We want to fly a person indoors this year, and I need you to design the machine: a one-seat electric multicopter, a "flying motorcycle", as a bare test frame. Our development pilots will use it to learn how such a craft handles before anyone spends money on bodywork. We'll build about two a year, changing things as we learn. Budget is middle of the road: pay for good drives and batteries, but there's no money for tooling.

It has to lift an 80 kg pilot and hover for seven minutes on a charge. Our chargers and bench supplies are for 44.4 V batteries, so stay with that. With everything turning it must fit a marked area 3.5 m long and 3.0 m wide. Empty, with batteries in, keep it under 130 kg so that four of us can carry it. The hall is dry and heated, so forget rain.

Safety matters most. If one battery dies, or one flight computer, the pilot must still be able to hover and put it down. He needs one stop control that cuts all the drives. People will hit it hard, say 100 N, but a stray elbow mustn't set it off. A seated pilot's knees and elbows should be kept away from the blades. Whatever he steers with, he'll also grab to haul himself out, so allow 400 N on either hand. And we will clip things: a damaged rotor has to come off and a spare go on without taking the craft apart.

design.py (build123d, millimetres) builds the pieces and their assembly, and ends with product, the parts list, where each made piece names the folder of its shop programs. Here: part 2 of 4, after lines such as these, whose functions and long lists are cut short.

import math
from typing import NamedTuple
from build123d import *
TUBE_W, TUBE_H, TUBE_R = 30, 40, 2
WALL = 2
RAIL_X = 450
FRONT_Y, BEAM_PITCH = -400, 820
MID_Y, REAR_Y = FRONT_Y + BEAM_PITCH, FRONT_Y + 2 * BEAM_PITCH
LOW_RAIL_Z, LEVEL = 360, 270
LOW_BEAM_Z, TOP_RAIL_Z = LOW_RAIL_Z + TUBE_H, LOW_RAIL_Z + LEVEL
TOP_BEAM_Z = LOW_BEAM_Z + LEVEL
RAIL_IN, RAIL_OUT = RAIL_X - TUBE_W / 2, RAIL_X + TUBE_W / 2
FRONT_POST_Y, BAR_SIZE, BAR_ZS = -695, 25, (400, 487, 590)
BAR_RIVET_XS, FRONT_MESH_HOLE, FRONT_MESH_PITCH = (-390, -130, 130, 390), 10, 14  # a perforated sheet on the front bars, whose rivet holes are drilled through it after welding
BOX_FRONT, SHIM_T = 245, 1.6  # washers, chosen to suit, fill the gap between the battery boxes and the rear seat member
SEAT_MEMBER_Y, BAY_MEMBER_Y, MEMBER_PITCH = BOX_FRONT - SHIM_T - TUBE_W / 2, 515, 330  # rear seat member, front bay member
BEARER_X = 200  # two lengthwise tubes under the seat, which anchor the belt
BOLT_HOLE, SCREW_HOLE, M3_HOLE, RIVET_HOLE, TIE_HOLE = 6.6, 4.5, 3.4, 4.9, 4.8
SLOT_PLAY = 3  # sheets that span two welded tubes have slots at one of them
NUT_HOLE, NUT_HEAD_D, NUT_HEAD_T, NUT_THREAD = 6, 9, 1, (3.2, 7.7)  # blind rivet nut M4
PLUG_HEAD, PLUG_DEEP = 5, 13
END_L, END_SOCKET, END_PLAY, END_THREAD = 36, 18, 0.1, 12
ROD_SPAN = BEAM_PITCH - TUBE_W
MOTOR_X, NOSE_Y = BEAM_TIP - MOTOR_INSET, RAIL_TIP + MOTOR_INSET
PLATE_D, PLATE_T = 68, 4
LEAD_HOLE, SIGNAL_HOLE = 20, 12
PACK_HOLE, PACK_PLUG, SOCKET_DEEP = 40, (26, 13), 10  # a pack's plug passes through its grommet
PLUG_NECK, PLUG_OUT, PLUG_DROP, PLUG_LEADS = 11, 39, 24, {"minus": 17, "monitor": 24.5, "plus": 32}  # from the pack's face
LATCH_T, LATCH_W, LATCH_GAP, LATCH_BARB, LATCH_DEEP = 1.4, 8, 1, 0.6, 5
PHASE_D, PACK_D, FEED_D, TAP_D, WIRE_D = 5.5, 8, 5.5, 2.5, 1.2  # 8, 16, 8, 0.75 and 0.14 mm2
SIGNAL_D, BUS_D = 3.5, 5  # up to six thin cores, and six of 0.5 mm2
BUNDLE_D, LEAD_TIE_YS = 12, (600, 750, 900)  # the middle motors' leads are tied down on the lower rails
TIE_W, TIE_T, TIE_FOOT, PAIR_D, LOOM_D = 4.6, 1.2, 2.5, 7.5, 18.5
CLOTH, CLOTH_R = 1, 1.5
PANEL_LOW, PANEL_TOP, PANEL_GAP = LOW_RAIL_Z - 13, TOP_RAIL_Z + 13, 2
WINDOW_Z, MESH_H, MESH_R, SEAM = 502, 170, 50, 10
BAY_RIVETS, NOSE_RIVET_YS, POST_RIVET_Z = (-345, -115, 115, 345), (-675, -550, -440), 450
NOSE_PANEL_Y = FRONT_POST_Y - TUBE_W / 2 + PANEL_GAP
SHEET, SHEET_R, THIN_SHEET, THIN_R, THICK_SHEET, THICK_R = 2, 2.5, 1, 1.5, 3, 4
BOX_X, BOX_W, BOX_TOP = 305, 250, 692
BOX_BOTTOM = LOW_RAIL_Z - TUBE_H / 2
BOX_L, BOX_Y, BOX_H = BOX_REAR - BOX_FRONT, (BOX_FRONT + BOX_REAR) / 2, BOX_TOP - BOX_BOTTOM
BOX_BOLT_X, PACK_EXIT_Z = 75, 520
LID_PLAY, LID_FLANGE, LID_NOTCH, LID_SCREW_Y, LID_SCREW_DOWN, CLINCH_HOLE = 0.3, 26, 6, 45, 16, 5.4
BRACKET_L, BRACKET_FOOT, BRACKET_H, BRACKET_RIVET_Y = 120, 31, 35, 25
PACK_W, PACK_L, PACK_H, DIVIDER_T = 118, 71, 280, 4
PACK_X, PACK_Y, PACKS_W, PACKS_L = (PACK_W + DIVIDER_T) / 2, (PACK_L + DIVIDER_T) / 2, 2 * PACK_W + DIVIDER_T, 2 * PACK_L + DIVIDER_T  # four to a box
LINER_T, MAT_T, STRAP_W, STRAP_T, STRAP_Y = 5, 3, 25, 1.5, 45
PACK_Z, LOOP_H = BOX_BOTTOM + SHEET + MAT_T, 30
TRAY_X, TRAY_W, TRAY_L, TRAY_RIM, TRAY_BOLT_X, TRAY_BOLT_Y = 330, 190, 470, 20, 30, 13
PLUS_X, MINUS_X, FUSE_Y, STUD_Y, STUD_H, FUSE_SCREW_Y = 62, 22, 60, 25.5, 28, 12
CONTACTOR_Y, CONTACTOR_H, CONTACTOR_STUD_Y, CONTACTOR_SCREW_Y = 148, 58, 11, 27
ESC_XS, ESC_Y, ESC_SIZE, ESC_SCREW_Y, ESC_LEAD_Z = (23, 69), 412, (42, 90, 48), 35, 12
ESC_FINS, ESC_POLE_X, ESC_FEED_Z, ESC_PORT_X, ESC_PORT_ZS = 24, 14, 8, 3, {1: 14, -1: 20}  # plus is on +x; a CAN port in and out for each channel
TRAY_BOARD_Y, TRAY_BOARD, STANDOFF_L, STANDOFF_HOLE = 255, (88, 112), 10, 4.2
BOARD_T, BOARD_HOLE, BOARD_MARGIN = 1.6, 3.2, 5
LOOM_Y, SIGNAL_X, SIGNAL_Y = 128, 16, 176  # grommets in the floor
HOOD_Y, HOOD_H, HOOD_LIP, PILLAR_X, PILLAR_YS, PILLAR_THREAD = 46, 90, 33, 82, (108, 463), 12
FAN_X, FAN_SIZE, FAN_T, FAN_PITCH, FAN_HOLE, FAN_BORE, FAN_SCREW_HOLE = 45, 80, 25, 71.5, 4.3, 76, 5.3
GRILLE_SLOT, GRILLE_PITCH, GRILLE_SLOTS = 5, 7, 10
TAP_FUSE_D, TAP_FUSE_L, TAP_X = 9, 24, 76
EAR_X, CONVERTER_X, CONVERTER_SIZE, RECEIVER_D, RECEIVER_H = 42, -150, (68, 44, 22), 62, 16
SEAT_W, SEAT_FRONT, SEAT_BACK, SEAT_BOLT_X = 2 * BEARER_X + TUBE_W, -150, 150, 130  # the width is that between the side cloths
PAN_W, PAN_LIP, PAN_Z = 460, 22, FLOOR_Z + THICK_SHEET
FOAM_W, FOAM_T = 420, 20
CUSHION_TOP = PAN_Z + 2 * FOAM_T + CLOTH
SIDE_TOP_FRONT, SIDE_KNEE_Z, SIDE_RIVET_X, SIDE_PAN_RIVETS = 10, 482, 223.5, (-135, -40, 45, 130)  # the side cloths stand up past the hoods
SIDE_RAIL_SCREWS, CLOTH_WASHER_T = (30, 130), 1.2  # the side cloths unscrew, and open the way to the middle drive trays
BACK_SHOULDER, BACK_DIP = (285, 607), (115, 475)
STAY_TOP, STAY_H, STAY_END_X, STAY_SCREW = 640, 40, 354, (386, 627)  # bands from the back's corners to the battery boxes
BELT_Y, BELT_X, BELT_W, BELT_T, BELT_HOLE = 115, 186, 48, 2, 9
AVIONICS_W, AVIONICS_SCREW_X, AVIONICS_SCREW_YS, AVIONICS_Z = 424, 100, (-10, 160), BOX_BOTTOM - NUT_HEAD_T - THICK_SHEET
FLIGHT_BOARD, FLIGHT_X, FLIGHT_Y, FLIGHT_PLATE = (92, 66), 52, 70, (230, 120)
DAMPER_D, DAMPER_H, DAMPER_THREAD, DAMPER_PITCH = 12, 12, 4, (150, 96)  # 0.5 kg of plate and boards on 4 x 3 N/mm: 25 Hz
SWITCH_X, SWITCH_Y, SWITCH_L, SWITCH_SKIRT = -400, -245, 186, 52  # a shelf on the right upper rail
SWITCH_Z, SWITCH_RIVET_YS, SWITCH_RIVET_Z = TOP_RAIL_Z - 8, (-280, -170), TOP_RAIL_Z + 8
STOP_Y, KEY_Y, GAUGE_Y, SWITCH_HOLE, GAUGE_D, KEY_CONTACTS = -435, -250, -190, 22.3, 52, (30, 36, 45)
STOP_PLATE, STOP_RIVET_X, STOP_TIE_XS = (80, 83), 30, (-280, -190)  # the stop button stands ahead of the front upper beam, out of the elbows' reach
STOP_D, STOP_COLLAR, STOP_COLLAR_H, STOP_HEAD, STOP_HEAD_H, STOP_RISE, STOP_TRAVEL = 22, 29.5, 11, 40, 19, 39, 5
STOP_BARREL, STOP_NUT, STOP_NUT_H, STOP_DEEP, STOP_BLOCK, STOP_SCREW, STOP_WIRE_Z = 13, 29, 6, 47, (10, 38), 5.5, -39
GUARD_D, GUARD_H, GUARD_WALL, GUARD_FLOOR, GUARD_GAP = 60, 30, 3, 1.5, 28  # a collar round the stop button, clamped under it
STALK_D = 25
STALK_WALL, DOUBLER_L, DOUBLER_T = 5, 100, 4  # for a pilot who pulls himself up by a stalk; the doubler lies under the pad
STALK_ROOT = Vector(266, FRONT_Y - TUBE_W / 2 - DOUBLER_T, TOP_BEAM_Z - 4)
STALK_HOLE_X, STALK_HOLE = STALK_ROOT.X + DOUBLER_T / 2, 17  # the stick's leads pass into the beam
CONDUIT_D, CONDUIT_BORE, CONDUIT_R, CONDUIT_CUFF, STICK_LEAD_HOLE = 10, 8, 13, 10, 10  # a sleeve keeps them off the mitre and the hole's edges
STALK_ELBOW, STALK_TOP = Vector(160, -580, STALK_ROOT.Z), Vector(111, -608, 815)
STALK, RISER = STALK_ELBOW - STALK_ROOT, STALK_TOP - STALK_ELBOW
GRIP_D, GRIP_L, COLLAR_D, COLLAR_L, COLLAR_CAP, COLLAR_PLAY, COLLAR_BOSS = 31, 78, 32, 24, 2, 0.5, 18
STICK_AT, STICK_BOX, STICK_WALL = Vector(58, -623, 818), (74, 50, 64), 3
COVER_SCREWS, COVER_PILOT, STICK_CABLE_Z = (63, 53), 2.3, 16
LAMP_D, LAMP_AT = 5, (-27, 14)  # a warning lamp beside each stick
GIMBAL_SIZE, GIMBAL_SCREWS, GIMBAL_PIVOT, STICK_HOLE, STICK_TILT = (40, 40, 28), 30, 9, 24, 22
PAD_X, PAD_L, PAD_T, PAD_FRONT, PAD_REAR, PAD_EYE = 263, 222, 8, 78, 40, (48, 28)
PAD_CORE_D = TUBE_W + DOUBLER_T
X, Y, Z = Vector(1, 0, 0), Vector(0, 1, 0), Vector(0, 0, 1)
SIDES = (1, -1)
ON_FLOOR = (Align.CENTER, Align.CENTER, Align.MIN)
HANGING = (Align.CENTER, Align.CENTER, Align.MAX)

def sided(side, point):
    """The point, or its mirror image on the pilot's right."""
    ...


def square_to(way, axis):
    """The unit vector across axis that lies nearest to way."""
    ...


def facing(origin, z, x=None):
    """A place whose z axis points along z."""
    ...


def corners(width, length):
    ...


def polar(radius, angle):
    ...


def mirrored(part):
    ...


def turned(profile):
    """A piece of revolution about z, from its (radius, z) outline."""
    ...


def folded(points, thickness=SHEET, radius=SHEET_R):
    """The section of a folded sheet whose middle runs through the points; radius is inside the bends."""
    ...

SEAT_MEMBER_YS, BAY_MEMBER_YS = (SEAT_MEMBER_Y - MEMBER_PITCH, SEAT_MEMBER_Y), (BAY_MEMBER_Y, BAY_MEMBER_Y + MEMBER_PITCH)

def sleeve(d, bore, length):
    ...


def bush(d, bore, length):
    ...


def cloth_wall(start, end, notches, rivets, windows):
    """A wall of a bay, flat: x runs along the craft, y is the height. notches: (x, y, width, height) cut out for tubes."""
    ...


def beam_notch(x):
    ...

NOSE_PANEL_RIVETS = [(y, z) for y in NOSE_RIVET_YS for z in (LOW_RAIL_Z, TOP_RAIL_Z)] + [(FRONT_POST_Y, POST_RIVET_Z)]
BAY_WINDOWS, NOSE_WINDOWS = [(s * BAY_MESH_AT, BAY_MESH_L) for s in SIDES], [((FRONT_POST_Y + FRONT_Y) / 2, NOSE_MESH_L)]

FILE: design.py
def make_nose_lining():
    notches = [beam_notch(FRONT_Y), *[(FRONT_POST_Y, z, BAR_SIZE, BAR_SIZE) for z in BAR_ZS]]
    return cloth_wall(NOSE_PANEL_Y, FRONT_Y + TUBE_W / 2, notches, NOSE_PANEL_RIVETS, NOSE_WINDOWS)


def make_front_mesh():
    """Perforated sheet on the pilot's side of the front bars, which hold it off the blades; y is the height."""
    half, spots = FRONT_MESH_HOLE / 2, []
    for low, high in zip(BAR_ZS, BAR_ZS[1:]):
        rows = int((high - low - BAR_SIZE) / FRONT_MESH_PITCH)
        spots += [(n * FRONT_MESH_PITCH, (low + high) / 2 + (row - (rows - 1) / 2) * FRONT_MESH_PITCH) for n in range(-29, 30) for row in range(rows)]
    squares = [Wire.make_polygon([(u + half, v - half), (u + half, v + half), (u - half, v + half), (u - half, v - half)]) for u, v in spots]
    with BuildSketch() as outline:
        with Locations((0, (BAR_ZS[0] + BAR_ZS[-1]) / 2)):
            RectangleRounded(2 * RAIL_IN - 6, BAR_ZS[-1] - BAR_ZS[0] + BAR_SIZE, 6)
    with BuildPart() as sheet:
        extrude(Face(outline.wire(), squares), amount=THIN_SHEET, dir=Z, clean=False)
        with Locations(*[(x, z, THIN_SHEET) for x in BAR_RIVET_XS for z in BAR_ZS]):
            Hole(RIVET_HOLE / 2, THIN_SHEET)
    return sheet.part


def make_rail_binding():
    with BuildPart() as binding:
        with BuildSketch():
            Rectangle(ROD_SPAN, TUBE_H - 2 * TUBE_R)
            with Locations(*[(y, 0) for y in BAY_RIVETS]):
                Circle(RIVET_HOLE / 2, mode=Mode.SUBTRACT)
        extrude(amount=CLOTH)
    return binding.part


# ======================================================================== Battery boxes: origin under the middle of the box

BOX_IN_W, BOX_IN_L = BOX_W - 2 * SHEET, BOX_L - 2 * SHEET
FRONT_BOX_BOLTS = [(k * BOX_BOLT_X, LOW_RAIL_Z - BOX_BOTTOM) for k in SIDES]
PACK_EXITS = [(k * PACK_X, PACK_EXIT_Z - BOX_BOTTOM) for k in SIDES]
STAY_NUTS = [(k * (STAY_SCREW[0] - BOX_X), STAY_SCREW[1] - BOX_BOTTOM) for k in SIDES]
REAR_BOX_BOLTS = [(k * BOX_BOLT_X, LOW_BEAM_Z - BOX_BOTTOM) for k in SIDES] + [(0, TOP_BEAM_Z - BOX_BOTTOM)]


def spanning_holes(spots, d):
    """For the bolts of a sheet that spans two tubes: round holes at the first, slots along y at the second."""
    first = min(y for _, y in spots)
    with BuildSketch() as holes:
        for x, y in spots:
            with Locations((x, y)):
                SlotCenterToCenter(SLOT_PLAY * (y > first), d, rotation=90)
    return holes.sketch


def box_wall_holes(bolts):
    with BuildSketch() as holes:
        add(spanning_holes(bolts, BOLT_HOLE))
        with Locations(*PACK_EXITS):
            Circle(PACK_HOLE / 2)
    return holes.sketch


def make_battery_shell():
    """The front and both sides of a box."""
    x, y = (BOX_W - SHEET) / 2, (BOX_L - SHEET) / 2
    with BuildPart() as shell:
        with BuildSketch():
            add(folded([(-x, BOX_L / 2), (-x, -y), (x, -y), (x, BOX_L / 2)]))
        extrude(amount=BOX_H)
        with BuildSketch(Plane.XZ):
            add(box_wall_holes(FRONT_BOX_BOLTS))
            with Locations(*STAY_NUTS):  # the outer one takes a nut for the seat back's stay, the inner one vents the box
                Circle(CLINCH_HOLE / 2)
        extrude(amount=BOX_L, mode=Mode.SUBTRACT)
        with BuildSketch(Plane.YZ):
            with Locations(*[(k * LID_SCREW_Y, BOX_H - LID_SCREW_DOWN) for k in SIDES]):
                Circle(SCREW_HOLE / 2)
        extrude(amount=BOX_W, both=True, mode=Mode.SUBTRACT)
    return shell.part


def make_battery_tray():
    """The floor and back of a box, welded into the shell."""
    y = (BOX_L - SHEET) / 2
    with BuildPart() as tray:
        with BuildSketch(Plane.YZ):
            add(folded([(-BOX_IN_L / 2, SHEET / 2), (y, SHEET / 2), (y, BOX_H)]))
        extrude(amount=BOX_IN_W / 2, both=True)
        fillet(tray.edges().filter_by(Axis.Z).group_by(Axis.Y)[0], SHEET_R + 0.5)
        with BuildSketch(Plane.XZ):
            add(box_wall_holes(REAR_BOX_BOLTS))
        extrude(amount=-BOX_L, mode=Mode.SUBTRACT)
        with BuildSketch():  # slots for the straps
            with GridLocations(BOX_IN_W, 2 * STRAP_Y, 2, 2):
                Rectangle(BOX_IN_W - PACKS_W + 1, STRAP_W + 2)
        extrude(amount=SHEET, mode=Mode.SUBTRACT)
    return tray.part


def make_battery_lid():
    """Lies flush inside the box; z = 0 is its top."""
    x, half = (BOX_IN_W - SHEET) / 2 - LID_PLAY, BOX_IN_L / 2 - LID_PLAY
    with BuildPart() as lid:
        with BuildSketch(Plane.XZ):
            add(folded([(-x, -LID_FLANGE), (-x, -SHEET / 2), (x, -SHEET / 2), (x, -LID_FLANGE)]))
        extrude(amount=half, both=True)
        with GridLocations(BOX_IN_W, 2 * half, 2, 2):
            Box(2 * LID_NOTCH, LID_NOTCH, 2 * LID_FLANGE, mode=Mode.SUBTRACT)
        with BuildSketch(Plane.YZ):
            with Locations(*[(k * LID_SCREW_Y, -LID_SCREW_DOWN) for k in SIDES]):
                Circle(CLINCH_HOLE / 2)
        extrude(amount=BOX_W, both=True, mode=Mode.SUBTRACT)
    return lid.part


def make_box_bracket():
    """Ties a box's outer side to the top of the upper rail; the origin lies on the box, level with the rail."""
    with BuildPart() as bracket:
        with BuildSketch(Plane.XZ):
            add(folded([(SHEET / 2, BRACKET_H), (SHEET / 2, SHEET / 2), (BRACKET_FOOT, SHEET / 2)]))
        extrude(amount=BRACKET_L / 2, both=True)
        with Locations(*[(RAIL_X - BOX_X - BOX_W / 2, k * BRACKET_RIVET_Y, SHEET) for k in SIDES]):
            Hole(RIVET_HOLE / 2, SHEET)
        with Locations(*[facing((0, k * LID_SCREW_Y, BOX_TOP - LID_SCREW_DOWN - TOP_RAIL_Z - TUBE_H / 2), -X) for k in SIDES]):
            Hole(SCREW_HOLE / 2, SHEET)
    return bracket.part


def make_pack_liner():
    """Keeps the packs off the bolt heads in the front and the back of a box."""
    with BuildPart() as liner:
        with BuildSketch():
            with Locations((0, PACK_Z - BOX_BOTTOM)):
                Rectangle(PACKS_W - 4, PACK_H, align=(Align.CENTER, Align.MIN))
            with Locations(*FRONT_BOX_BOLTS, *REAR_BOX_BOLTS[:2], *STAY_NUTS):
                Circle(7, mode=Mode.SUBTRACT)
            with Locations(*PACK_EXITS):
                Circle(PACK_HOLE / 2 + 4, mode=Mode.SUBTRACT)
        extrude(amount=LINER_T)
    return liner.part


def make_pack_mat():
    with BuildPart() as mat:
        with BuildSketch():
            RectangleRounded(PACKS_W - 2, PACKS_L - 1, 3)
        extrude(amount=MAT_T)
    return mat.part


def divider(width, slot_from):
    """Two of these halve into each other, and stand as a cross between the four packs."""
    with BuildPart() as foam:
        with BuildSketch():
            Rectangle(width, PACK_H, align=(Align.CENTER, Align.MIN))
            with Locations((0, slot_from)):
                Rectangle(DIVIDER_T, PACK_H / 2, align=(Align.CENTER, Align.MIN), mode=Mode.SUBTRACT)
        extrude(amount=DIVIDER_T)
    return foam.part


def make_long_divider():
    return divider(PACKS_W - 4, PACK_H / 2)


def make_short_divider():
    return divider(PACKS_L - 1, 0)


def plug_outline():
    """One end is bevelled, so that a plug goes in one way only."""
    with BuildSketch() as outline:
        Rectangle(*PACK_PLUG)
        chamfer(outline.vertices().group_by(Axis.X)[-1], 3.5)
        fillet(outline.vertices().group_by(Axis.X)[0], 2)
    return outline.sketch


PACK_SOCKET = facing((0, PACK_L / 2, PACK_EXIT_Z - PACK_Z), Y, Z)  # plus is the upper pole, at the bevelled end
LATCH_Y = PACK_PLUG[1] / 2 + LATCH_GAP + LATCH_T  # the latches' outer faces


def make_battery_pack():
    """Twelve pouch cells in shrink wrap, with a socket sunk into the face toward the box's wall, and a lifting loop that passes round the cells."""
    with BuildPart() as pack:
        Box(PACK_W, PACK_L, PACK_H, align=ON_FLOOR)
        fillet(pack.edges().filter_by(Axis.Y), 4)
        extrude(PACK_SOCKET * plug_outline(), amount=-SOCKET_DEEP, mode=Mode.SUBTRACT)
        with Locations(PACK_SOCKET):
            Box(LATCH_W + 0.4, 2 * LATCH_Y + 0.1, SOCKET_DEEP, align=HANGING, mode=Mode.SUBTRACT)
        with Locations(PACK_SOCKET * Pos(0, 0, -LATCH_DEEP)):
            Box(LATCH_W + 0.4, 2 * (LATCH_Y + LATCH_BARB) + 0.2, SOCKET_DEEP - LATCH_DEEP, align=HANGING, mode=Mode.SUBTRACT)
        with BuildSketch(Plane.YZ):
            y = PACK_L / 2 - 2 * STRAP_T
            add(folded([(-y, PACK_H), (-y, PACK_H + LOOP_H), (y, PACK_H + LOOP_H), (y, PACK_H)], STRAP_T, LOOP_H / 2))
        extrude(amount=STRAP_W / 2, both=True)
    return pack.part


def make_pack_plug():
    """z = 0 is the pack's face, and x points up. The leads leave downward; finger and thumb squeeze the two latches to let it go."""
    height, width = PACK_PLUG
    inner, tip, root = LATCH_Y - LATCH_T, 1 - SOCKET_DEEP, PLUG_OUT - 5
    with BuildPart() as plug:
        extrude(plug_outline(), amount=PLUG_NECK)
        extrude(plug_outline(), amount=-SOCKET_DEEP)
        with Locations((height / 2, 0, PLUG_NECK)):
            Box(height / 2 + PLUG_DROP, width, PLUG_OUT - PLUG_NECK, align=(Align.MAX, Align.CENTER, Align.MIN))
        with BuildSketch(Plane.YZ):
            Polygon((0, PLUG_OUT), (0, root), (inner, root), (inner, tip), (LATCH_Y, tip), (LATCH_Y + LATCH_BARB, -LATCH_DEEP - 1), (LATCH_Y + LATCH_BARB, -LATCH_DEEP),
                    (LATCH_Y, -LATCH_DEEP), (LATCH_Y, PLUG_OUT), align=None)
            mirror(about=Plane.YZ)
        extrude(amount=LATCH_W / 2, both=True)
    return plug.part


def make_pack_strap():
    """Round two packs and under the box's floor."""
    height = SHEET + MAT_T + PACK_H
    with BuildPart() as strap:
        with BuildSketch(Plane.XZ):
            with Locations((0, height / 2)):
                RectangleRounded(PACKS_W + 2 * STRAP_T, height + 2 * STRAP_T, 1 + STRAP_T)
                RectangleRounded(PACKS_W, height, 1, mode=Mode.SUBTRACT)
        extrude(amount=STRAP_W / 2, both=True)
        with Locations((0, 0, height + STRAP_T)):
            Box(40, STRAP_W + 6, 10, align=ON_FLOOR)  # cam buckle
    return strap.part


# ======================================================================== Drive trays and avionics

FUSE_SPOTS, SENSOR_SPOTS = ([(s * x, FUSE_Y) for s in SIDES] for x in (PLUS_X, MINUS_X))
CONTACTOR_SPOTS = [(s * PLUS_X, CONTACTOR_Y) for s in SIDES]
ESC_SPOTS = [(s * x, ESC_Y) for s in SIDES for x in ESC_XS]
UNIT_SCREWS = [(x, y + k * pitch) for spots, pitch in ((FUSE_SPOTS + SENSOR_SPOTS, FUSE_SCREW_Y), (CONTACTOR_SPOTS, CONTACTOR_SCREW_Y), (ESC_SPOTS, ESC_SCREW_Y))
               for x, y in spots for k in SIDES]
TRAY_BOLTS = [(s * TRAY_BOLT_X, TRAY_BOLT_Y + y) for s in SIDES for y in (0, MEMBER_PITCH)]
PILLAR_SPOTS = [(s * PILLAR_X, y) for s in SIDES for y in PILLAR_YS]
FAN_SPOTS = [(s * FAN_X, ESC_Y) for s in SIDES]
UNIT_THREAD = 10  # depth of the two M4 holes under each bought unit


def board_holes(size):
    return corners(size[0] - 2 * BOARD_MARGIN, size[1] - 2 * BOARD_MARGIN)


def make_drive_tray():
    """z = 0 is the face that the units stand on."""
    x = (TRAY_W - SHEET) / 2
    with BuildPart() as tray:
        with BuildSketch(Plane.XZ):
            add(folded([(-x, TRAY_RIM - SHEET), (-x, -SHEET / 2), (x, -SHEET / 2), (x, TRAY_RIM - SHEET)]))
        extrude(amount=-TRAY_L)
        with Locations(*UNIT_SCREWS, *PILLAR_SPOTS):
            Hole(SCREW_HOLE / 2, SHEET)
        with Locations((0, LOOM_Y)):
            Hole(PACK_HOLE / 2, SHEET)
        with Locations(*[(k * SIGNAL_X, SIGNAL_Y) for k in SIDES]):
            Hole(LEAD_HOLE / 2, SHEET)
        extrude(spanning_holes(TRAY_BOLTS, BOLT_HOLE), amount=-SHEET, mode=Mode.SUBTRACT)
        with Locations((0, TRAY_BOARD_Y)), Locations(*board_holes(TRAY_BOARD)):
            Hole(STANDOFF_HOLE / 2, SHEET)
    return tray.part


def make_tray_hood():
    """Stands on four pillars, over the tray's rims. Its fans blow down on the controllers, and the air leaves at both ends."""
    x, top, start = (TRAY_W - THIN_SHEET) / 2, HOOD_H + THIN_SHEET / 2, HOOD_Y + THIN_SHEET + THIN_R
    with BuildPart() as hood:
        with BuildSketch(Plane.XZ.offset(-start)):
            add(folded([(-x, TRAY_RIM - 1), (-x, top), (x, top), (x, TRAY_RIM - 1)], THIN_SHEET, THIN_R))
        extrude(amount=start - TRAY_L)
        with BuildSketch(Plane.YZ):
            add(folded([(HOOD_Y + THIN_SHEET / 2, HOOD_LIP), (HOOD_Y + THIN_SHEET / 2, top), (start + 1, top)], THIN_SHEET, THIN_R))
        extrude(amount=x - 2 * THIN_R, both=True)
        with BuildSketch(Plane.XY.offset(HOOD_H)):
            with Locations(*PILLAR_SPOTS):
                Circle(SCREW_HOLE / 2)
            with Locations(*FAN_SPOTS):
                with GridLocations(FAN_PITCH, FAN_PITCH, 2, 2):
                    Circle(FAN_SCREW_HOLE / 2)
                for n in range(GRILLE_SLOTS):
                    across = (n - (GRILLE_SLOTS - 1) / 2) * GRILLE_PITCH
                    with Locations((across, 0)):
                        SlotOverall(round(2 * math.sqrt((FAN_BORE / 2) ** 2 - across ** 2)), GRILLE_SLOT, rotation=90)
        extrude(amount=THIN_SHEET, mode=Mode.SUBTRACT)
    return hood.part


def make_hood_pillar():
    with BuildPart() as pillar:
        with BuildSketch():
            RegularPolygon(3.5, 6, major_radius=False)
        extrude(amount=HOOD_H)
        with Locations(facing((0, 0, 0), -Z), Location((0, 0, HOOD_H))):
            Hole(2, PILLAR_THREAD)
    return pillar.part


def make_fan():
    """z = 0 is the inlet."""
    flange, hub, strut = 4, 35, 3
    with BuildPart() as fan:
        with BuildSketch(Plane.XY.offset(-flange), Plane.XY.offset(-FAN_T)):
            RectangleRounded(FAN_SIZE, FAN_SIZE, 3.5)
            with GridLocations(FAN_PITCH, FAN_PITCH, 2, 2):
                Circle(FAN_HOLE / 2, mode=Mode.SUBTRACT)
        extrude(amount=flange)
        Cylinder(FAN_SIZE / 2 - 0.2, FAN_T, align=HANGING)
        Hole(FAN_BORE / 2, FAN_T)
        with Locations((0, 0, -FAN_T)):
            Cylinder(hub / 2, FAN_T - 2, align=ON_FLOOR)
            with PolarLocations(0, 2, angular_range=180):
                Box(FAN_BORE + 1, strut, strut, align=ON_FLOOR)
        with Locations((0, 0, -FAN_T / 2 + 1)), PolarLocations((hub + FAN_BORE) / 4 - 3, 7):
            Box((FAN_BORE - hub) / 2 + 2, 14, 1, rotation=(40, 0, 0))
    return fan.part


def make_tap_fuse():
    return bush(TAP_FUSE_D, TAP_D, TAP_FUSE_L)


def foot_threads(pitch):
    with BuildPart(mode=Mode.PRIVATE) as holes:
        with Locations((0, pitch), (0, -pitch)):
            Cylinder(2, UNIT_THREAD, align=ON_FLOOR)
    return holes.part


def stud_block(width, cover):
    """An insulating base with two M8 studs and their nuts, and the fuse or shunt between them."""
    base = STUD_H / 2
    with BuildPart() as block:
        with BuildSketch():
            RectangleRounded(width, 72, 4)
        extrude(amount=base)
        with Locations((0, 0, base)):
            Box(*cover, align=ON_FLOOR)
        with Locations(*[(0, k * STUD_Y, base) for k in SIDES]):
            Cylinder(4, STUD_H - base, align=ON_FLOOR)
        with BuildSketch(Plane.XY.offset(base)):
            with GridLocations(1, 2 * STUD_Y, 1, 2):
                RegularPolygon(7.5, 6)
        extrude(amount=10)
        add(foot_threads(FUSE_SCREW_Y), mode=Mode.SUBTRACT)
    return block.part


def make_fuse_holder():
    return stud_block(30, (19, 30, 11))


def make_current_sensor():
    return stud_block(24, (22, 30, 14))


def make_contactor():
    body = CONTACTOR_H - 10
    with BuildPart() as contactor:
        with BuildSketch():
            SlotCenterToCenter(2 * CONTACTOR_SCREW_Y, 12, rotation=90)
        extrude(amount=UNIT_THREAD + 2)
        Cylinder(20, body, align=ON_FLOOR)
        with Locations((0, 0, body)):
            Box(30, 2, 12, align=ON_FLOOR)  # barrier between the studs
        with Locations(*[(0, k * CONTACTOR_STUD_Y, body) for k in SIDES]):
            Cylinder(5, CONTACTOR_H - body, align=ON_FLOOR)
        add(foot_threads(CONTACTOR_SCREW_Y), mode=Mode.SUBTRACT)
    return contactor.part


def make_speed_controller():
    with BuildPart() as controller:
        Box(*ESC_SIZE, align=ON_FLOOR)
        fillet(controller.edges().filter_by(Axis.Z), 2)
        with Locations((0, 0, ESC_SIZE[2])), GridLocations(5, 1, 7, 1):
            Box(3.5, ESC_SIZE[1], ESC_FINS, align=HANGING, mode=Mode.SUBTRACT)  # fins
        add(foot_threads(ESC_SCREW_Y), mode=Mode.SUBTRACT)
    return controller.part


def ears():
    with BuildPart(mode=Mode.PRIVATE) as foot:
        with BuildSketch():
            SlotCenterToCenter(2 * EAR_X, 14)
            with GridLocations(2 * EAR_X, 1, 2, 1):
                Circle(SCREW_HOLE / 2, mode=Mode.SUBTRACT)
        extrude(amount=EAR_T)
    return foot.part


EAR_T = 3


def make_converter():
    with BuildPart() as converter:
        Box(*CONVERTER_SIZE, align=ON_FLOOR)
        with Locations((0, 0, CONVERTER_SIZE[2])), GridLocations(1, 6, 1, 6):
            Box(CONVERTER_SIZE[0], 3, 4, align=HANGING, mode=Mode.SUBTRACT)
        add(ears())
    return converter.part


def make_satellite_receiver():
    with BuildPart() as receiver:
        Cylinder(RECEIVER_D / 2, RECEIVER_H, align=ON_FLOOR)
        fillet(receiver.edges().group_by(Axis.Z)[-1], 6)
        add(ears())
    return receiver.part


def bare_board(size):
    with BuildPart() as board:
        with BuildSketch():
            Rectangle(*size)
            with Locations(*board_holes(size)):
                Circle(BOARD_HOLE / 2, mode=Mode.SUBTRACT)
        extrude(amount=BOARD_T)
    return board.part


def make_tray_board():
    return bare_board(TRAY_BOARD)


def make_flight_board():
    return bare_board(FLIGHT_BOARD)


SEAT_BOLTS = [(s * SEAT_BOLT_X, y) for s in SIDES for y in SEAT_MEMBER_YS]
BELT_BOLTS = [(s * BEARER_X, BELT_Y) for s in SIDES]
AVIONICS_SCREWS = [(s * AVIONICS_SCREW_X, y) for s in SIDES for y in SEAT_MEMBER_YS]
BEARER_SCREWS = [(s * BEARER_X, y) for s in SIDES for y in AVIONICS_SCREW_YS]
DAMPER_SPOTS = [(x, FLIGHT_Y + y) for x, y in corners(*DAMPER_PITCH)]
FLIGHT_POSTS = [(s * FLIGHT_X + x, FLIGHT_Y + y) for s in SIDES for x, y in board_holes(FLIGHT_BOARD)]
FLIGHT_PLATE_Z = AVIONICS_Z + THICK_SHEET + DAMPER_H


def make_avionics_tray():
    """The floor of a box whose walls are the seat members and bearers, and whose lid is the pan; z = 0 is its underside."""
    with BuildPart() as tray:
        with BuildSketch():
            with Locations((0, sum(SEAT_MEMBER_YS) / 2)):
                RectangleRounded(AVIONICS_W, MEMBER_PITCH + TUBE_W, 6)
            add(spanning_holes(AVIONICS_SCREWS, SCREW_HOLE), mode=Mode.SUBTRACT)
            with Locations(*BEARER_SCREWS):
                SlotCenterToCenter(SLOT_PLAY, SCREW_HOLE, mode=Mode.SUBTRACT)
            with Locations(*SEAT_BOLTS):
                Circle(8, mode=Mode.SUBTRACT)  # clears the seat's nuts
            with Locations(*[(s * AVIONICS_W / 2, BELT_Y) for s in SIDES]):
                SlotCenterToCenter(AVIONICS_W - 2 * BEARER_X, 22, mode=Mode.SUBTRACT)  # and the belt's
            with Locations(*DAMPER_SPOTS):
                Circle(M3_HOLE / 2, mode=Mode.SUBTRACT)
        extrude(amount=THICK_SHEET)
    return tray.part


def make_flight_plate():
    """Steel: it is the mass that tunes the dampers far below the rotors' 70 to 87 Hz."""
    with BuildPart() as plate:
        with BuildSketch():
            with Locations((0, FLIGHT_Y)):
                RectangleRounded(*FLIGHT_PLATE, 6)
            with Locations(*DAMPER_SPOTS):
                Circle(M3_HOLE / 2, mode=Mode.SUBTRACT)
            with Locations(*FLIGHT_POSTS):
                Circle(STANDOFF_HOLE / 2, mode=Mode.SUBTRACT)
        extrude(amount=SHEET)
    return plate.part


def make_damper():
    with BuildPart() as damper:
        Cylinder(DAMPER_D / 2, DAMPER_H, align=ON_FLOOR)
        with Locations(facing((0, 0, 0), -Z), Location((0, 0, DAMPER_H))):
            Hole(1.5, DAMPER_THREAD)
    return damper.part


# ======================================================================== Seat: z = 0 on the pan

def make_seat_pan():
    """Lies on members and bearers; its front edge is turned down, under the thighs."""
    front, middle = SEAT_FRONT - THICK_R - THICK_SHEET / 2, -THICK_SHEET / 2
    with BuildPart() as pan:
        with BuildSketch(Plane.YZ):
            add(folded([(front, -PAN_LIP), (front, middle), (SEAT_MEMBER_Y + TUBE_W / 2, middle)], THICK_SHEET, THICK_R))
        extrude(amount=PAN_W / 2, both=True)
        with BuildSketch():
            add(spanning_holes(SEAT_BOLTS, BOLT_HOLE))
            with Locations(*BELT_BOLTS):
                Circle(BELT_HOLE / 2 + 0.5)
            with Locations(*[(s * SIDE_RIVET_X, y) for s in SIDES for y in SIDE_PAN_RIVETS]):
                Circle(RIVET_HOLE / 2)
        extrude(amount=-THICK_SHEET, mode=Mode.SUBTRACT)
    return pan.part


def belt_corners():
    """The cushion's rear corners are cut away for the belt."""
    with BuildSketch() as cuts:
        with GridLocations(FOAM_W, 1, 2, 1), Locations((0, SEAT_BACK)):
            Rectangle(FOAM_W - 2 * (BELT_X - 2 * BELT_T), 2 * (SEAT_BACK - BELT_Y) + BELT_W + 10)
    return cuts.sketch


def make_seat_foam():
    """One of two layers; the holes clear the front bolts."""
    with BuildPart() as foam:
        with BuildSketch():
            with Locations((0, (SEAT_FRONT + SEAT_BACK) / 2)):
                RectangleRounded(FOAM_W, SEAT_BACK - SEAT_FRONT - 2 * CLOTH, 10)
            add(belt_corners(), mode=Mode.SUBTRACT)
            with Locations(*[(s * SEAT_BOLT_X, SEAT_MEMBER_YS[0]) for s in SIDES]):
                Circle(FOAM_T / 2, mode=Mode.SUBTRACT)
        extrude(amount=FOAM_T)
    return foam.part


def make_seat_cover():
    front, back, top = SEAT_FRONT + CLOTH / 2, SEAT_BACK - CLOTH / 2, CUSHION_TOP - PAN_Z - CLOTH / 2
    with BuildPart() as cover:
        with BuildSketch(Plane.YZ):
            add(folded([(front, 0), (front, top), (back, top), (back, 0)], CLOTH, CLOTH))
        extrude(amount=FOAM_W / 2, both=True)
        extrude(belt_corners(), amount=2 * top, mode=Mode.SUBTRACT)
    return cover.part


SIDE_LOW, SIDE_HIGH = Vector(SEAT_W / 2 + CLOTH / 2, 0, SIDE_KNEE_Z - PAN_Z), Vector(RAIL_IN - CLOTH / 2, 0, TOP_RAIL_Z - TUBE_H / 2 + 2 - PAN_Z)


def make_left_seat_side():
    """Cloth from the pan's edge up to the upper rail; its front edge slopes back."""
    slope, margin = SIDE_HIGH - SIDE_LOW, 6
    with BuildPart() as cloth:
        with BuildSketch(Plane.XZ.offset(-SEAT_FRONT)):
            add(folded([(PAN_W / 2, CLOTH / 2), (SIDE_LOW.X, CLOTH / 2), (SIDE_LOW.X, SIDE_LOW.Z), (SIDE_HIGH.X, SIDE_HIGH.Z), (SIDE_HIGH.X, PANEL_TOP - PAN_Z)], CLOTH, CLOTH_R))
        extrude(amount=SEAT_FRONT - SEAT_BACK)
        with BuildSketch(Plane(SIDE_LOW, slope.normalized(), slope.cross(Y))):
            Polygon((margin, SEAT_FRONT), (2 * slope.length, SEAT_FRONT), (2 * slope.length, SIDE_TOP_FRONT), (slope.length - margin, SIDE_TOP_FRONT), align=None)
        extrude(amount=2 * TUBE_H, both=True, mode=Mode.SUBTRACT)
        with Locations(*[(SIDE_RIVET_X, y, CLOTH) for y in SIDE_PAN_RIVETS]):
            Hole(RIVET_HOLE / 2, CLOTH)
        with Locations(*[facing((RAIL_IN, y, TOP_RAIL_Z - PAN_Z), X) for y in SIDE_RAIL_SCREWS]):
            Hole(NUT_HEAD_D / 2 + 0.2, CLOTH)
    return cloth.part


def make_right_seat_side():
    return mirrored(make_left_seat_side())


def make_seat_back():
    """Cloth that closes the well behind the hips, sewn to both sides; y is the height. Behind it a hand reaches down to the pack plugs."""
    half = [(SEAT_W / 2 + CLOTH, 0), (SEAT_W / 2 + CLOTH, SIDE_LOW.Z - CLOTH), (RAIL_IN, SIDE_HIGH.Z - CLOTH), (RAIL_IN, SIDE_HIGH.Z + SEAM),
            *[(x, z - PAN_Z) for x, z in (BACK_SHOULDER, BACK_DIP)]]
    with BuildPart() as back:
        with BuildSketch():
            Polygon(*half, *[(-x, z) for x, z in half[::-1]], align=None)
        extrude(amount=CLOTH, dir=Z)
    return back.part


def make_left_back_stay():
    """A band that pulls the back's corner taut toward the battery box; z = 0 is the floor."""
    x, y = RAIL_IN - CLOTH / 2, BOX_FRONT - CLOTH / 2
    with BuildPart() as stay:
        with BuildSketch(Plane.XY.offset(STAY_TOP)):
            add(folded([(x, SEAT_BACK + CLOTH), (x, y), (STAY_END_X, y)], CLOTH, CLOTH_R))
        extrude(amount=STAY_H, dir=-Z)
        with Locations(facing((STAY_SCREW[0], BOX_FRONT, STAY_SCREW[1]), Y)):
            Hole(SCREW_HOLE / 2, CLOTH)
    return stay.part


def make_right_back_stay():
    return mirrored(make_left_back_stay())


def make_lap_belt():
    foot, end, top = BELT_T / 2, SEAT_W / 2 - 2, CUSHION_TOP - PAN_Z + BELT_T / 2
    with BuildPart() as belt:
        with BuildSketch(Plane.XZ):
            add(folded([(-end, foot), (-BELT_X, foot), (-BELT_X, top), (BELT_X, top), (BELT_X, foot), (end, foot)], BELT_T, BELT_T))
        extrude(amount=BELT_W / 2, both=True)
        with Locations((0, 0, top)):
            Box(70, BELT_W + 10, 14, align=ON_FLOOR)  # lift-latch buckle
        with Locations(*[(x, 0, BELT_T) for x, _ in BELT_BOLTS]):
            Hole(BELT_HOLE / 2, BELT_T)
    return belt.part


def make_switch_panel():
    """z = 0 is the shelf's top. Its back is riveted to the rail, and its skirt keeps the pilot's knee off the contacts and their leads."""
    back, skirt, top = -RAIL_IN - SWITCH_X, GAUGE_D / 2 + 13, TOP_RAIL_Z + TUBE_H / 2 - TUBE_R - SWITCH_Z
    with BuildPart() as panel:
        with BuildSketch(Plane.XZ):
            add(folded([(back + SHEET / 2, top), (back + SHEET / 2, -SHEET / 2), (skirt, -SHEET / 2), (skirt, -SWITCH_SKIRT)]))
        extrude(amount=SWITCH_L / 2, both=True)
        for y, d in ((KEY_Y, SWITCH_HOLE), (GAUGE_Y, GAUGE_D + 0.3)):
            with Locations((0, y - SWITCH_Y)):
                Hole(d / 2, SHEET)
        with Locations(*[facing((back + SHEET, y - SWITCH_Y, SWITCH_RIVET_Z - SWITCH_Z), X) for y in SWITCH_RIVET_YS]):
            Hole(RIVET_HOLE / 2, SHEET)
    return panel.part


def make_stop_button_plate():
    """Lies on the front upper beam and carries the stop button ahead of it; the origin is on the button's axis."""
    rivet_y = FRONT_Y - STOP_Y
    with BuildPart() as plate:
        with BuildSketch():
            with Locations((0, rivet_y + TUBE_W / 2 - TUBE_R - STOP_PLATE[1] / 2)):
                RectangleRounded(*STOP_PLATE, 6)
            Circle(SWITCH_HOLE / 2, mode=Mode.SUBTRACT)
            with Locations(*[(s * STOP_RIVET_X, rivet_y) for s in SIDES]):
                Circle(RIVET_HOLE / 2, mode=Mode.SUBTRACT)
        extrude(amount=SHEET)
    return plate.part


def make_battery_gauge():
    return turned([(0, -40), (GAUGE_D / 2, -40), (GAUGE_D / 2, 0), (GAUGE_D / 2 + 3, 0), (GAUGE_D / 2 + 3, 4), (GAUGE_D / 2 + 1, 6), (GAUGE_D / 2 - 2, 6), (GAUGE_D / 2 - 3, 4), (0, 4)])


def make_gauge_ring():
    return sleeve(GAUGE_D + 8, GAUGE_D, 8)


# 22 mm panel switches (IEC 60947-5-1): z = 0 is the face that each stands on

def make_stop_button_guard():
    """Takes knocks from the side; the head stands above its rim for a flat hand, and finger and thumb twist it through two gaps."""
    with BuildPart() as guard:
        add(sleeve(GUARD_D, GUARD_D - 2 * GUARD_WALL, GUARD_H))
        fillet(guard.edges().group_by(Axis.Z)[-1], GUARD_WALL / 3)
        add(sleeve(GUARD_D, SWITCH_HOLE, GUARD_FLOOR))
        with BuildSketch(Plane.XZ):
            with Locations((0, GUARD_H)):
                SlotOverall(2 * (GUARD_H - STOP_COLLAR_H), GUARD_GAP, rotation=90)
        extrude(amount=GUARD_D, both=True, mode=Mode.SUBTRACT)
    return guard.part

def make_stop_button_body():
    with BuildPart() as body:
        Cylinder(STOP_COLLAR / 2, STOP_COLLAR_H, align=ON_FLOOR)
        fillet(body.edges().group_by(Axis.Z)[-1], 1.2)
        Cylinder(STOP_D / 2, STOP_BARREL, rotation=(180, 0, 0), align=ON_FLOOR)
        with Locations((0, 0, STOP_COLLAR_H)):
            Cylinder(0.41 * STOP_D + 0.15, 2 * STOP_TRAVEL + 2, mode=Mode.SUBTRACT)  # the head's stem slides here
    return body.part


def make_stop_button_head():
    """A mushroom for the palm (ISO 13850)."""
    with BuildPart() as head:
        with Locations((0, 0, STOP_RISE - STOP_HEAD_H / 2)):
            Cylinder(STOP_HEAD / 2, STOP_HEAD_H)
        fillet(head.edges().group_by(Axis.Z)[-1], STOP_HEAD_H / 2)
        fillet(head.edges().group_by(Axis.Z)[0], 1.5)
        with Locations((0, 0, STOP_COLLAR_H - 0.8)):
            Cylinder(0.41 * STOP_D, STOP_RISE - STOP_COLLAR_H - 2, align=ON_FLOOR)
        with BuildSketch(Plane.XY.offset(STOP_RISE)):  # arrows that show the way to turn
            for a in (0, 120, 240):
                SlotArc(CenterArc((0, 0), 0.19 * STOP_HEAD, a, 60), 0.035 * STOP_HEAD)
                with Locations(Location((*polar(0.19 * STOP_HEAD, a), 0), (0, 0, a + 30))):
                    RegularPolygon(0.07 * STOP_HEAD, 3)
        extrude(amount=-0.7, mode=Mode.SUBTRACT)
    return head.part


def make_stop_button_nut():
    with BuildPart() as nut:
        with Locations((0, 0, -SHEET - STOP_NUT_H / 2)):
            Cylinder(STOP_NUT / 2, STOP_NUT_H)
            with PolarLocations(STOP_NUT / 2, 12):
                Cylinder(0.05 * STOP_NUT, STOP_NUT_H, mode=Mode.SUBTRACT)
            Cylinder(STOP_D / 2, STOP_NUT_H, mode=Mode.SUBTRACT)
    return nut.part


def make_stop_button_contacts():
    """Two blocks side by side, one for each channel."""
    (width, length), coupling = STOP_BLOCK, 6
    with BuildPart() as contacts:
        with Locations((0, 0, -STOP_BARREL)):
            Box(STOP_COLLAR, STOP_COLLAR, coupling, align=HANGING)
        fillet(contacts.edges().filter_by(Axis.Z), 2)
        with Locations((0, 0, -STOP_DEEP)), GridLocations(width, 0, 2, 1):
            Box(width - 0.3, length, STOP_DEEP - STOP_BARREL - coupling, align=ON_FLOOR)
        with GridLocations(width, length, 2, 2), Locations((0, 0, STOP_WIRE_Z)):
            Box(4.5, 12, 4.5, mode=Mode.SUBTRACT)  # the wire goes in at the block's end
        with GridLocations(width, length - 10, 2, 2):
            with Locations((0, 0, -STOP_DEEP)):
                Cylinder(STOP_SCREW / 2 + 0.5, 6, mode=Mode.SUBTRACT)
            with Locations((0, 0, 2.2 - STOP_DEEP)):
                Cylinder(STOP_SCREW / 2, 2.4)  # terminal screw, sunk
            with Locations((0, 0, 1 - STOP_DEEP)):
                Box(STOP_SCREW, 1, 1.6, mode=Mode.SUBTRACT)
    return contacts.part


def make_key_switch_body():
    return turned([(0, -16), (11, -16), (11, 0), (15, 0), (15, 7.5), (13.5, 9), (9.6, 9), (9.6, 2), (0, 2)])


def make_key_switch_key():
    with BuildPart() as key:
        with Locations((0, 0, 2)):
            Cylinder(9.5, 8, align=ON_FLOOR)
            Box(2, 8, 20, align=ON_FLOOR)
        with BuildSketch(Plane.YZ):
            with Locations((0, 28)):
                RectangleRounded(22, 18, 6)
        extrude(amount=1, both=True)
    return key.part


def make_key_switch_contacts():
    """Screws onto the barrel and clamps the panel."""
    with BuildPart() as block:
        with Locations((0, 0, -SHEET)):
            Cylinder(14.3, 10, align=HANGING)
        with Locations((0, 0, -SHEET - 10)):
            Box(*KEY_CONTACTS[:2], KEY_CONTACTS[2] - SHEET - 10, align=HANGING)
        Hole(11, 17)
    return block.part


# ======================================================================== Controls

ELBOW_MITRE = STALK.normalized() + RISER.normalized()


def stalk_frame():
    """The left stalk's own axes in the craft: z along it, y up."""
    return Plane(STALK_ROOT, Z.cross(STALK).normalized(), STALK)


def riser_frame(side=1):
    """z up the riser, x toward the inside of the elbow."""
    return Plane(sided(side, STALK_ELBOW), sided(side, square_to(-STALK, RISER)), sided(side, RISER))


def local_way(plane, way):
    return Vector(way.dot(plane.x_dir), way.dot(plane.y_dir), way.dot(plane.z_dir))


def mitred_tube(length, start_face, end_face):
    with BuildPart() as tube:
        with Locations((0, 0, -STALK_D)):
            add(sleeve(STALK_D, STALK_D - 2 * STALK_WALL, length + 2 * STALK_D))
        split(bisect_by=Plane((0, 0, 0), z_dir=start_face), keep=Keep.TOP)
        split(bisect_by=Plane((0, 0, length), z_dir=end_face), keep=Keep.BOTTOM)
    return tube.part


STALK_FACES = local_way(stalk_frame(), -Y), local_way(stalk_frame(), ELBOW_MITRE)
RISER_FACES = local_way(riser_frame(), ELBOW_MITRE), Z
COLLAR_SCREWS = [k * COLLAR_L / 4 for k in SIDES]  # two M4, from the middle of the collar
RISER_SCREWS = [RISER.length - COLLAR_L / 2 + z for z in COLLAR_SCREWS]


def make_left_stalk():
    return mitred_tube(STALK.length, *STALK_FACES)


def make_right_stalk():
    return mirrored(make_left_stalk())


def make_stalk_riser():
    with BuildPart() as riser:
        add(mitred_tube(RISER.length, *RISER_FACES))
        with Locations(*[facing((STALK_D / 2, 0, z), X) for z in RISER_SCREWS]):
            Hole(2, STALK_D / 2)  # M4
    return riser.part


def make_stalk_doubler():
    """Spreads a stalk's pull over the beam's thin wall; y is the height."""
    with BuildPart() as doubler:
        with BuildSketch():
            RectangleRounded(DOUBLER_L, TUBE_H - 2 * TUBE_R, 5)
            with Locations((0, STALK_ROOT.Z - TOP_BEAM_Z)):
                Circle(STALK_HOLE / 2, mode=Mode.SUBTRACT)
        extrude(amount=DOUBLER_T)
    return doubler.part


def along_stalk(y):
    """The point of the left stalk's axis at y."""
    return STALK_ROOT + STALK * ((y - STALK_ROOT.Y) / STALK.Y)


def make_stalk_conduit():
    """From the riser's top, where its cuff is glued in, round the elbow and into the beam; in the riser's own axes."""
    end = riser_frame().to_local_coords(along_stalk(FRONT_Y - TUBE_W / 2 + 2 * WALL + 1))
    with BuildPart() as conduit:
        with BuildLine(Plane.XZ) as centre:
            FilletPolyline((0, RISER.length), (0, 0), (end.X, end.Z), radius=CONDUIT_R)
        with BuildSketch(Plane.XY.offset(RISER.length)):
            Circle(CONDUIT_D / 2)
            Circle(CONDUIT_BORE / 2, mode=Mode.SUBTRACT)
        sweep(path=centre.wire())
        with Locations((0, 0, RISER.length - CONDUIT_CUFF)):
            add(sleeve(STALK_D - 2 * STALK_WALL - END_PLAY, CONDUIT_BORE, CONDUIT_CUFF))
    return conduit.part


def make_grip():
    return sleeve(GRIP_D, STALK_D + END_PLAY, GRIP_L)


def make_left_stick_housing():
    """Open in front; the stick comes out at the back, toward the pilot's thumb. Origin in the middle of the box."""
    width, depth, height = STICK_BOX
    riser, front, back = riser_frame(), Plane.XZ.offset(depth / 2), Plane.XZ.offset(-depth / 2)
    collar = Plane(STALK_TOP - STICK_AT - riser.z_dir * COLLAR_L / 2, riser.x_dir, riser.z_dir)
    screws = [facing(collar.origin + collar.z_dir * z + collar.x_dir * COLLAR_BOSS, collar.x_dir) for z in COLLAR_SCREWS]
    with BuildPart() as housing:
        with BuildSketch(front):
            RectangleRounded(width, height, 4)
        extrude(amount=-depth)
        with Locations(collar.offset(-COLLAR_L / 2)):
            Cylinder(COLLAR_D / 2, COLLAR_L + COLLAR_CAP, align=ON_FLOOR)
        with Locations((width / 2 + 4, collar.origin.Y - 6, collar.origin.Z - 2)):
            Box(14, 24, 22)  # web from the box to the collar
        with Locations(*screws):
            Cylinder(5.5, COLLAR_BOSS, align=HANGING)
        with BuildSketch(front):
            Rectangle(width - 2 * STICK_WALL, height - 2 * STICK_WALL)
            with GridLocations(*COVER_SCREWS, 2, 2):
                Circle(4, mode=Mode.SUBTRACT)
        extrude(amount=STICK_WALL - depth, mode=Mode.SUBTRACT)
        with Locations(front), GridLocations(*COVER_SCREWS, 2, 2):
            Hole(COVER_PILOT / 2, 12)
        with BuildSketch(back):
            Circle(STICK_HOLE / 2)
            with Locations(LAMP_AT):
                Circle(LAMP_D / 2 + 0.1)
            with GridLocations(GIMBAL_SCREWS, GIMBAL_SCREWS, 2, 2):
                Circle(M3_HOLE / 2)
        extrude(amount=STICK_WALL, mode=Mode.SUBTRACT)
        with Locations(collar.offset(COLLAR_L / 2)):
            Cylinder((STALK_D + COLLAR_PLAY) / 2, COLLAR_L + 5, align=HANGING, mode=Mode.SUBTRACT)
            Cylinder(STICK_LEAD_HOLE / 2, COLLAR_CAP, align=ON_FLOOR, mode=Mode.SUBTRACT)
        with Locations(*screws):
            Hole(SCREW_HOLE / 2, COLLAR_BOSS / 2)
        with Locations(facing((width / 2, STALK_TOP.Y - STICK_AT.Y - 4, STICK_CABLE_Z - 1), X)):
            Hole(STICK_LEAD_HOLE / 2, STICK_WALL)
    return housing.part


def make_right_stick_housing():
    return mirrored(make_left_stick_housing())


def make_stick_cover():
    with BuildPart() as cover:
        with BuildSketch():
            RectangleRounded(STICK_BOX[0], STICK_BOX[2], 4)
            with GridLocations(*COVER_SCREWS, 2, 2):
                Circle(M3_HOLE / 2, mode=Mode.SUBTRACT)
        extrude(amount=SHEET)
    return cover.part


def make_warning_lamp():
    with BuildPart() as lamp:
        Cylinder(LAMP_D / 2 + 0.4, 1, align=ON_FLOOR)
        Cylinder(LAMP_D / 2, 6.1, align=ON_FLOOR)
        with Locations((0, 0, 6.1)):
            Sphere(LAMP_D / 2)
        Box(3, 0.5, 4, align=HANGING)
    return lamp.part


STICK_BALL, STICK_SHANK = 7, 2.5


def make_joystick_body():
    """z = 0 is its mounting face; the throat stops the stick at its full tilt."""
    flare, waist = math.tan(math.radians(STICK_TILT)), STICK_SHANK / math.cos(math.radians(STICK_TILT))
    with BuildPart() as body:
        Box(*GIMBAL_SIZE, align=HANGING)
        with Locations((0, 0, -GIMBAL_PIVOT)):
            Sphere(STICK_BALL + 0.05, mode=Mode.SUBTRACT)
            Cone(waist, waist + flare * GIMBAL_PIVOT, GIMBAL_PIVOT, align=ON_FLOOR, mode=Mode.SUBTRACT)
        with GridLocations(GIMBAL_SCREWS, GIMBAL_SCREWS, 2, 2):
            Hole(1.5, 6)
    return body.part


def make_joystick_lever():
    with BuildPart() as lever:
        with Locations((0, 0, -GIMBAL_PIVOT)):
            Sphere(STICK_BALL)
            Cylinder(STICK_SHANK, GIMBAL_PIVOT + 20, align=ON_FLOOR)
        with Locations((0, 0, 20)):
            Cylinder(5, 12, align=ON_FLOOR)
        chamfer(lever.edges().group_by(Axis.Z)[-1], 1)
    return lever.part


def make_forearm_pad():
    """Foam rolled over the front beam, slit from below to pass the stalk; z = 0 is the beam's top."""
    y = (PAD_CORE_D + PAD_T) / 2
    eye = STALK_ROOT.Z - TOP_BEAM_Z - TUBE_H / 2
    with BuildPart() as pad:
        with BuildSketch(Plane.YZ):
            add(folded([(-y, -PAD_FRONT), (-y, y), (y, y), (y, -PAD_REAR)], PAD_T, PAD_CORE_D / 2))
        extrude(amount=PAD_L / 2, both=True)
        with BuildSketch(Plane.XZ):
            with Locations((0, eye)):
                SlotOverall(*PAD_EYE)
                Rectangle(PAD_T / 2, PAD_FRONT, align=(Align.CENTER, Align.MAX))
        extrude(amount=TUBE_W, mode=Mode.SUBTRACT)
    return pad.part


def make_pad_core():
    with BuildPart() as core:
        with BuildSketch(Plane.YZ):
            Circle(PAD_CORE_D / 2)
            split(bisect_by=Plane.XZ, keep=Keep.BOTTOM)
        extrude(amount=PAD_L / 2, both=True)
    return core.part


# ======================================================================== Standard parts: a screw's origin lies under its head, a nut stands on z = 0

def screw(d, length, head, height, crown, key):
    """crown: the head's diameter at its top; key: the hexagon socket, if it has one."""
    rim = height - min(height * 0.8, (head - crown) / 2)
    with BuildPart() as piece:
        add(turned([(0, -length), (0.38 * d, -length), (d / 2, 0.12 * d - length), (d / 2, 0), (head / 2, 0), (head / 2, rim), (crown / 2, height), (0, height)]))
        with BuildSketch(Plane.XY.offset(height)):
            if key:
                RegularPolygon(key / 2, 6, major_radius=False)
            else:
                Rectangle(0.8 * crown, 0.2 * d)
                Rectangle(0.2 * d, 0.8 * crown)
        extrude(amount=-0.55 * height, mode=Mode.SUBTRACT)
    return piece.part


def make_button_screw(d, length):  # ISO 7380
    head, height, crown, key = {3: (5.7, 1.65, 2.6, 2), 4: (7.6, 2.2, 3.4, 2.5), 6: (10.5, 3.3, 5, 4), 8: (14, 4.4, 6.4, 5)}[d]
    return screw(d, length, head, height, crown, key)


def make_cap_screw(d, length):  # ISO 4762
    head = {4: 7, 5: 8.5}[d]
    return screw(d, length, head, d, 0.9 * head, d - 1)


def make_hexagon_screw(d, length):  # ISO 4017
    flats, height = {4: (7, 2.8)}[d]
    with BuildPart() as piece:
        add(turned([(0, -length), (0.38 * d, -length), (d / 2, 0.12 * d - length), (d / 2, 0), (0, 0)]))
        with BuildSketch():
            RegularPolygon(flats / 2, 6, major_radius=False)
        extrude(amount=height)
    return piece.part


def make_tapping_screw(d, length):
    head, height = {2.9: (5.5, 2.4), 4.8: (9.1, 4)}[d]
    with BuildPart() as piece:
        add(screw(d, length, head, height, 0.65 * head, 0))
        add(turned([(0.1 * d, -length), (d, -length), (d, 0.8 * d - length), (d / 2, 0.8 * d - length)]), mode=Mode.SUBTRACT)
    return piece.part


def make_lock_nut(d):  # ISO 7040
    flats, hexagon, height = {5: (8, 4.7, 6.2), 6: (10, 5.2, 7), 8: (13, 6.8, 9.2)}[d]
    with BuildPart() as nut:
        with BuildSketch():
            RegularPolygon(flats / 2, 6, major_radius=False)
        extrude(amount=hexagon)
        with Locations((0, 0, hexagon)):
            Cone(0.47 * flats, 0.4 * flats, height - hexagon, align=ON_FLOOR)
        Hole(d / 2, None)
    return nut.part


def make_clinch_nut():
    return turned([(2, -0.9), (CLINCH_HOLE / 2, -0.9), (CLINCH_HOLE / 2, 0), (3.95, 0), (3.95, 2), (2, 2)])


def make_rivet_nut():
    """M4, as set: its neck is folded to a collar behind the tube's wall."""
    first, last = NUT_THREAD
    body, collar, neck = NUT_HOLE / 2 - 0.05, 0.675 * NUT_HOLE, 2.35
    return turned([(neck, NUT_HEAD_T), (NUT_HEAD_D / 2, NUT_HEAD_T), (NUT_HEAD_D / 2, 0), (NUT_HOLE / 2, 0), (NUT_HOLE / 2, -WALL), (collar, -WALL), (collar, -first),
                   (body, -first), (body, -last), (2, -last), (2, -first), (neck, -first)])


WASHERS = {5: (10, 5.3, 1), 6: (12, 6.4, SHIM_T), 8: (16, 8.4, 1.6)}  # ISO 7089


def make_washer(d):
    return sleeve(*WASHERS[d])


def make_cloth_washer():
    return sleeve(16, 4.3, CLOTH_WASHER_T)


def make_standoff():
    return sleeve(STANDOFF_HOLE, 3, STANDOFF_L)


def blind_rivet(head, grip):
    """4.8 mm, as set, with the stump of its mandrel."""
    return turned([(0, 0.6), (1.5, 0.6), (1.5, 2), (0.32 * head, 1.6), (head / 2, 0.7), (head / 2, 0), (2.4, 0), (2.4, -grip), (3.5, -grip - 0.6),
                   (3.5, -grip - 2.4), (2.4, -grip - 4.8), (0, -grip - 4.8)])


def make_cloth_rivet():
    return blind_rivet(11, CLOTH + WALL)


def make_deck_rivet():
    return blind_rivet(11, SHEET + CLOTH + WALL)


def make_seat_rivet():
    return blind_rivet(11, CLOTH + THICK_SHEET)


def make_sheet_rivet():
    return blind_rivet(9.5, SHEET + WALL)


def grommet(hole, bore):
    """Pushed in from outside, barb first, through a 2 mm wall whose outer face is z = 0."""
    flange, barb, lip = hole / 2 + 2.5, hole / 2 + 1.2, 2
    with BuildPart() as ring:
        add(turned([(bore / 2, lip), (flange, lip), (flange, 0), (hole / 2, 0), (hole / 2, -WALL), (barb, -WALL), (hole / 2 - 0.5, -WALL - lip), (bore / 2, -WALL - lip)]))
        fillet(ring.edges().group_by(Axis.Z)[-1], lip / 2)
    return ring.part


def make_lead_grommet():
    return grommet(LEAD_HOLE, 15)


def make_pack_grommet():
    return grommet(PACK_HOLE, 34)


def make_signal_grommet():
    return grommet(SIGNAL_HOLE, 8)


def make_tube_plug():
    """The tube's end is z = 0, its height lies along x. Four ribs, 0.5 too large when free, grip the bore."""
    ribs, rib_t, rib_h, skin = 4, 0.9, 1.2, 1.6

    def outline(inset):
        with BuildSketch() as section:
            RectangleRounded(TUBE_H - 2 * inset, TUBE_W - 2 * inset, max(TUBE_R - inset, 0.5))
        return section.sketch

    with BuildPart() as plug:
        extrude(outline(0), amount=PLUG_HEAD)
        chamfer(plug.edges().group_by(Axis.Z)[-1], 1.5)
        extrude(outline(WALL + rib_h), amount=-PLUG_DEEP)
        for k in range(1, ribs + 1):
            extrude(Pos(0, 0, -k * PLUG_DEEP / (ribs + 0.6)) * outline(WALL), amount=rib_t)
        extrude(outline(WALL + rib_h + skin), amount=-PLUG_DEEP, mode=Mode.SUBTRACT)
    return plug.part


def push_mount_tie(d, count):
    """Drawn round count bundles that lie side by side along x. Its barb snaps into a tube whose face is z = 0."""
    stem = TIE_HOLE / 2
    with BuildPart() as tie:
        add(turned([(0, TIE_FOOT), (4.5, TIE_FOOT), (4.5, 0), (stem, 0), (stem, -WALL), (stem + 0.5, -WALL), (1, -WALL - 4), (0, -WALL - 4)]))
        with BuildSketch(Plane.XZ):
            with Locations((0, TIE_FOOT + d / 2)):
                SlotCenterToCenter((count - 1) * d, d + 2 * TIE_T)
                SlotCenterToCenter((count - 1) * d, d - 0.2, mode=Mode.SUBTRACT)
        extrude(amount=TIE_W / 2, both=True)
    return tie.part


def make_lead_tie():
    return push_mount_tie(BUNDLE_D, 2)


def make_bus_tie():
    return push_mount_tie(BUS_D, 2)


def make_stick_tie():
    return push_mount_tie(PAIR_D, 1)


def make_harness_tie():
    return push_mount_tie(BUNDLE_D, 1)


def make_loom_tie():
    return push_mount_tie(LOOM_D, 1)


# ======================================================================== Where each copy goes, and in which order

PLACES, ORDER, JOINS, BODIES, JOINTS, DRIVES, CABLES = {}, [], [], {"frame": []}, [], [], []


def fit(piece, places, travel=60, way=None, steps=ORDER, **how):
    """Puts copies of a piece in, each along its own z axis unless a way is given, and returns their names."""
    names, batches = [], {}
    for place in places:
        PLACES.setdefault(piece, []).append(place)
        names.append(f"{piece}-{len(PLACES[piece])}")
        batches.setdefault(tuple(round(v, 5) + 0.0 for v in (Plane(place).z_dir if way is None else way)), []).append(names[-1])
    if steps is not None:
        steps += [{"put": batch, **(how or {"from": list(side), "travel": travel})} for side, batch in batches.items()]
    return names


def fit_one(piece, place, *args, **how):
    return fit(piece, [place], *args, **how)[0]


def fit_group(name, group, *moves, steps=ORDER):
    """Builds a group aside, and brings it in; the moves lead from its place outward."""
    ORDER.append({"group": name, "steps": group})
    steps.append({"put": ["@" + name], "path": [list(move) for move in moves]})


def join(kind, firsts, *seconds):
    JOINS.extend([first, second, kind] for first in ([firsts] if isinstance(firsts, str) else firsts) for second in seconds)


def fit_sleeves(piece, mouths, way):
    """mouths lie on the tube's face, whose normal is way."""
    deep = (TUBE_H if way.Z else TUBE_W) - WALL
    fit(piece, [facing(Vector(mouth) - way * deep, way) for mouth in mouths], deep + 5)


def bolt(piece, heads, way, grip, nut="Lock nut M6", steps=ORDER):
    """Through bolts; way points from the nut to the head."""
    fit(piece, [facing(head, way) for head in heads], grip + 20, steps=steps)
    fit(nut, [facing(Vector(head) - way * grip, -way) for head in heads], 15, steps=steps)


def flipped(place):
    return place * Rot(180, 0, 0)


def arm_of(station, upper):
    """The middle of the arm at a motor's axis, the way inboard along it, and the face that the leads enter."""
    side = math.copysign(1, station.x)
    if station.y == NOSE_Y:
        return Vector(station.x, station.y, TOP_RAIL_Z if upper else LOW_RAIL_Z), Y, -side * X
    return Vector(station.x, station.y, TOP_BEAM_Z if upper else LOW_BEAM_Z), -side * X, -Y if station.y == REAR_Y else Y


def motor_place(station, upper):
    middle, inboard, _ = arm_of(station, upper)
    way = -Z if upper else Z
    return facing(middle + way * (TUBE_H / 2 + PLATE_T), way, inboard)


FRAME = {}  # the copy of each main tube, by (side, upper, y); a rail's y is NOSE_Y
TUBES = []  # (copy, tube, origin)
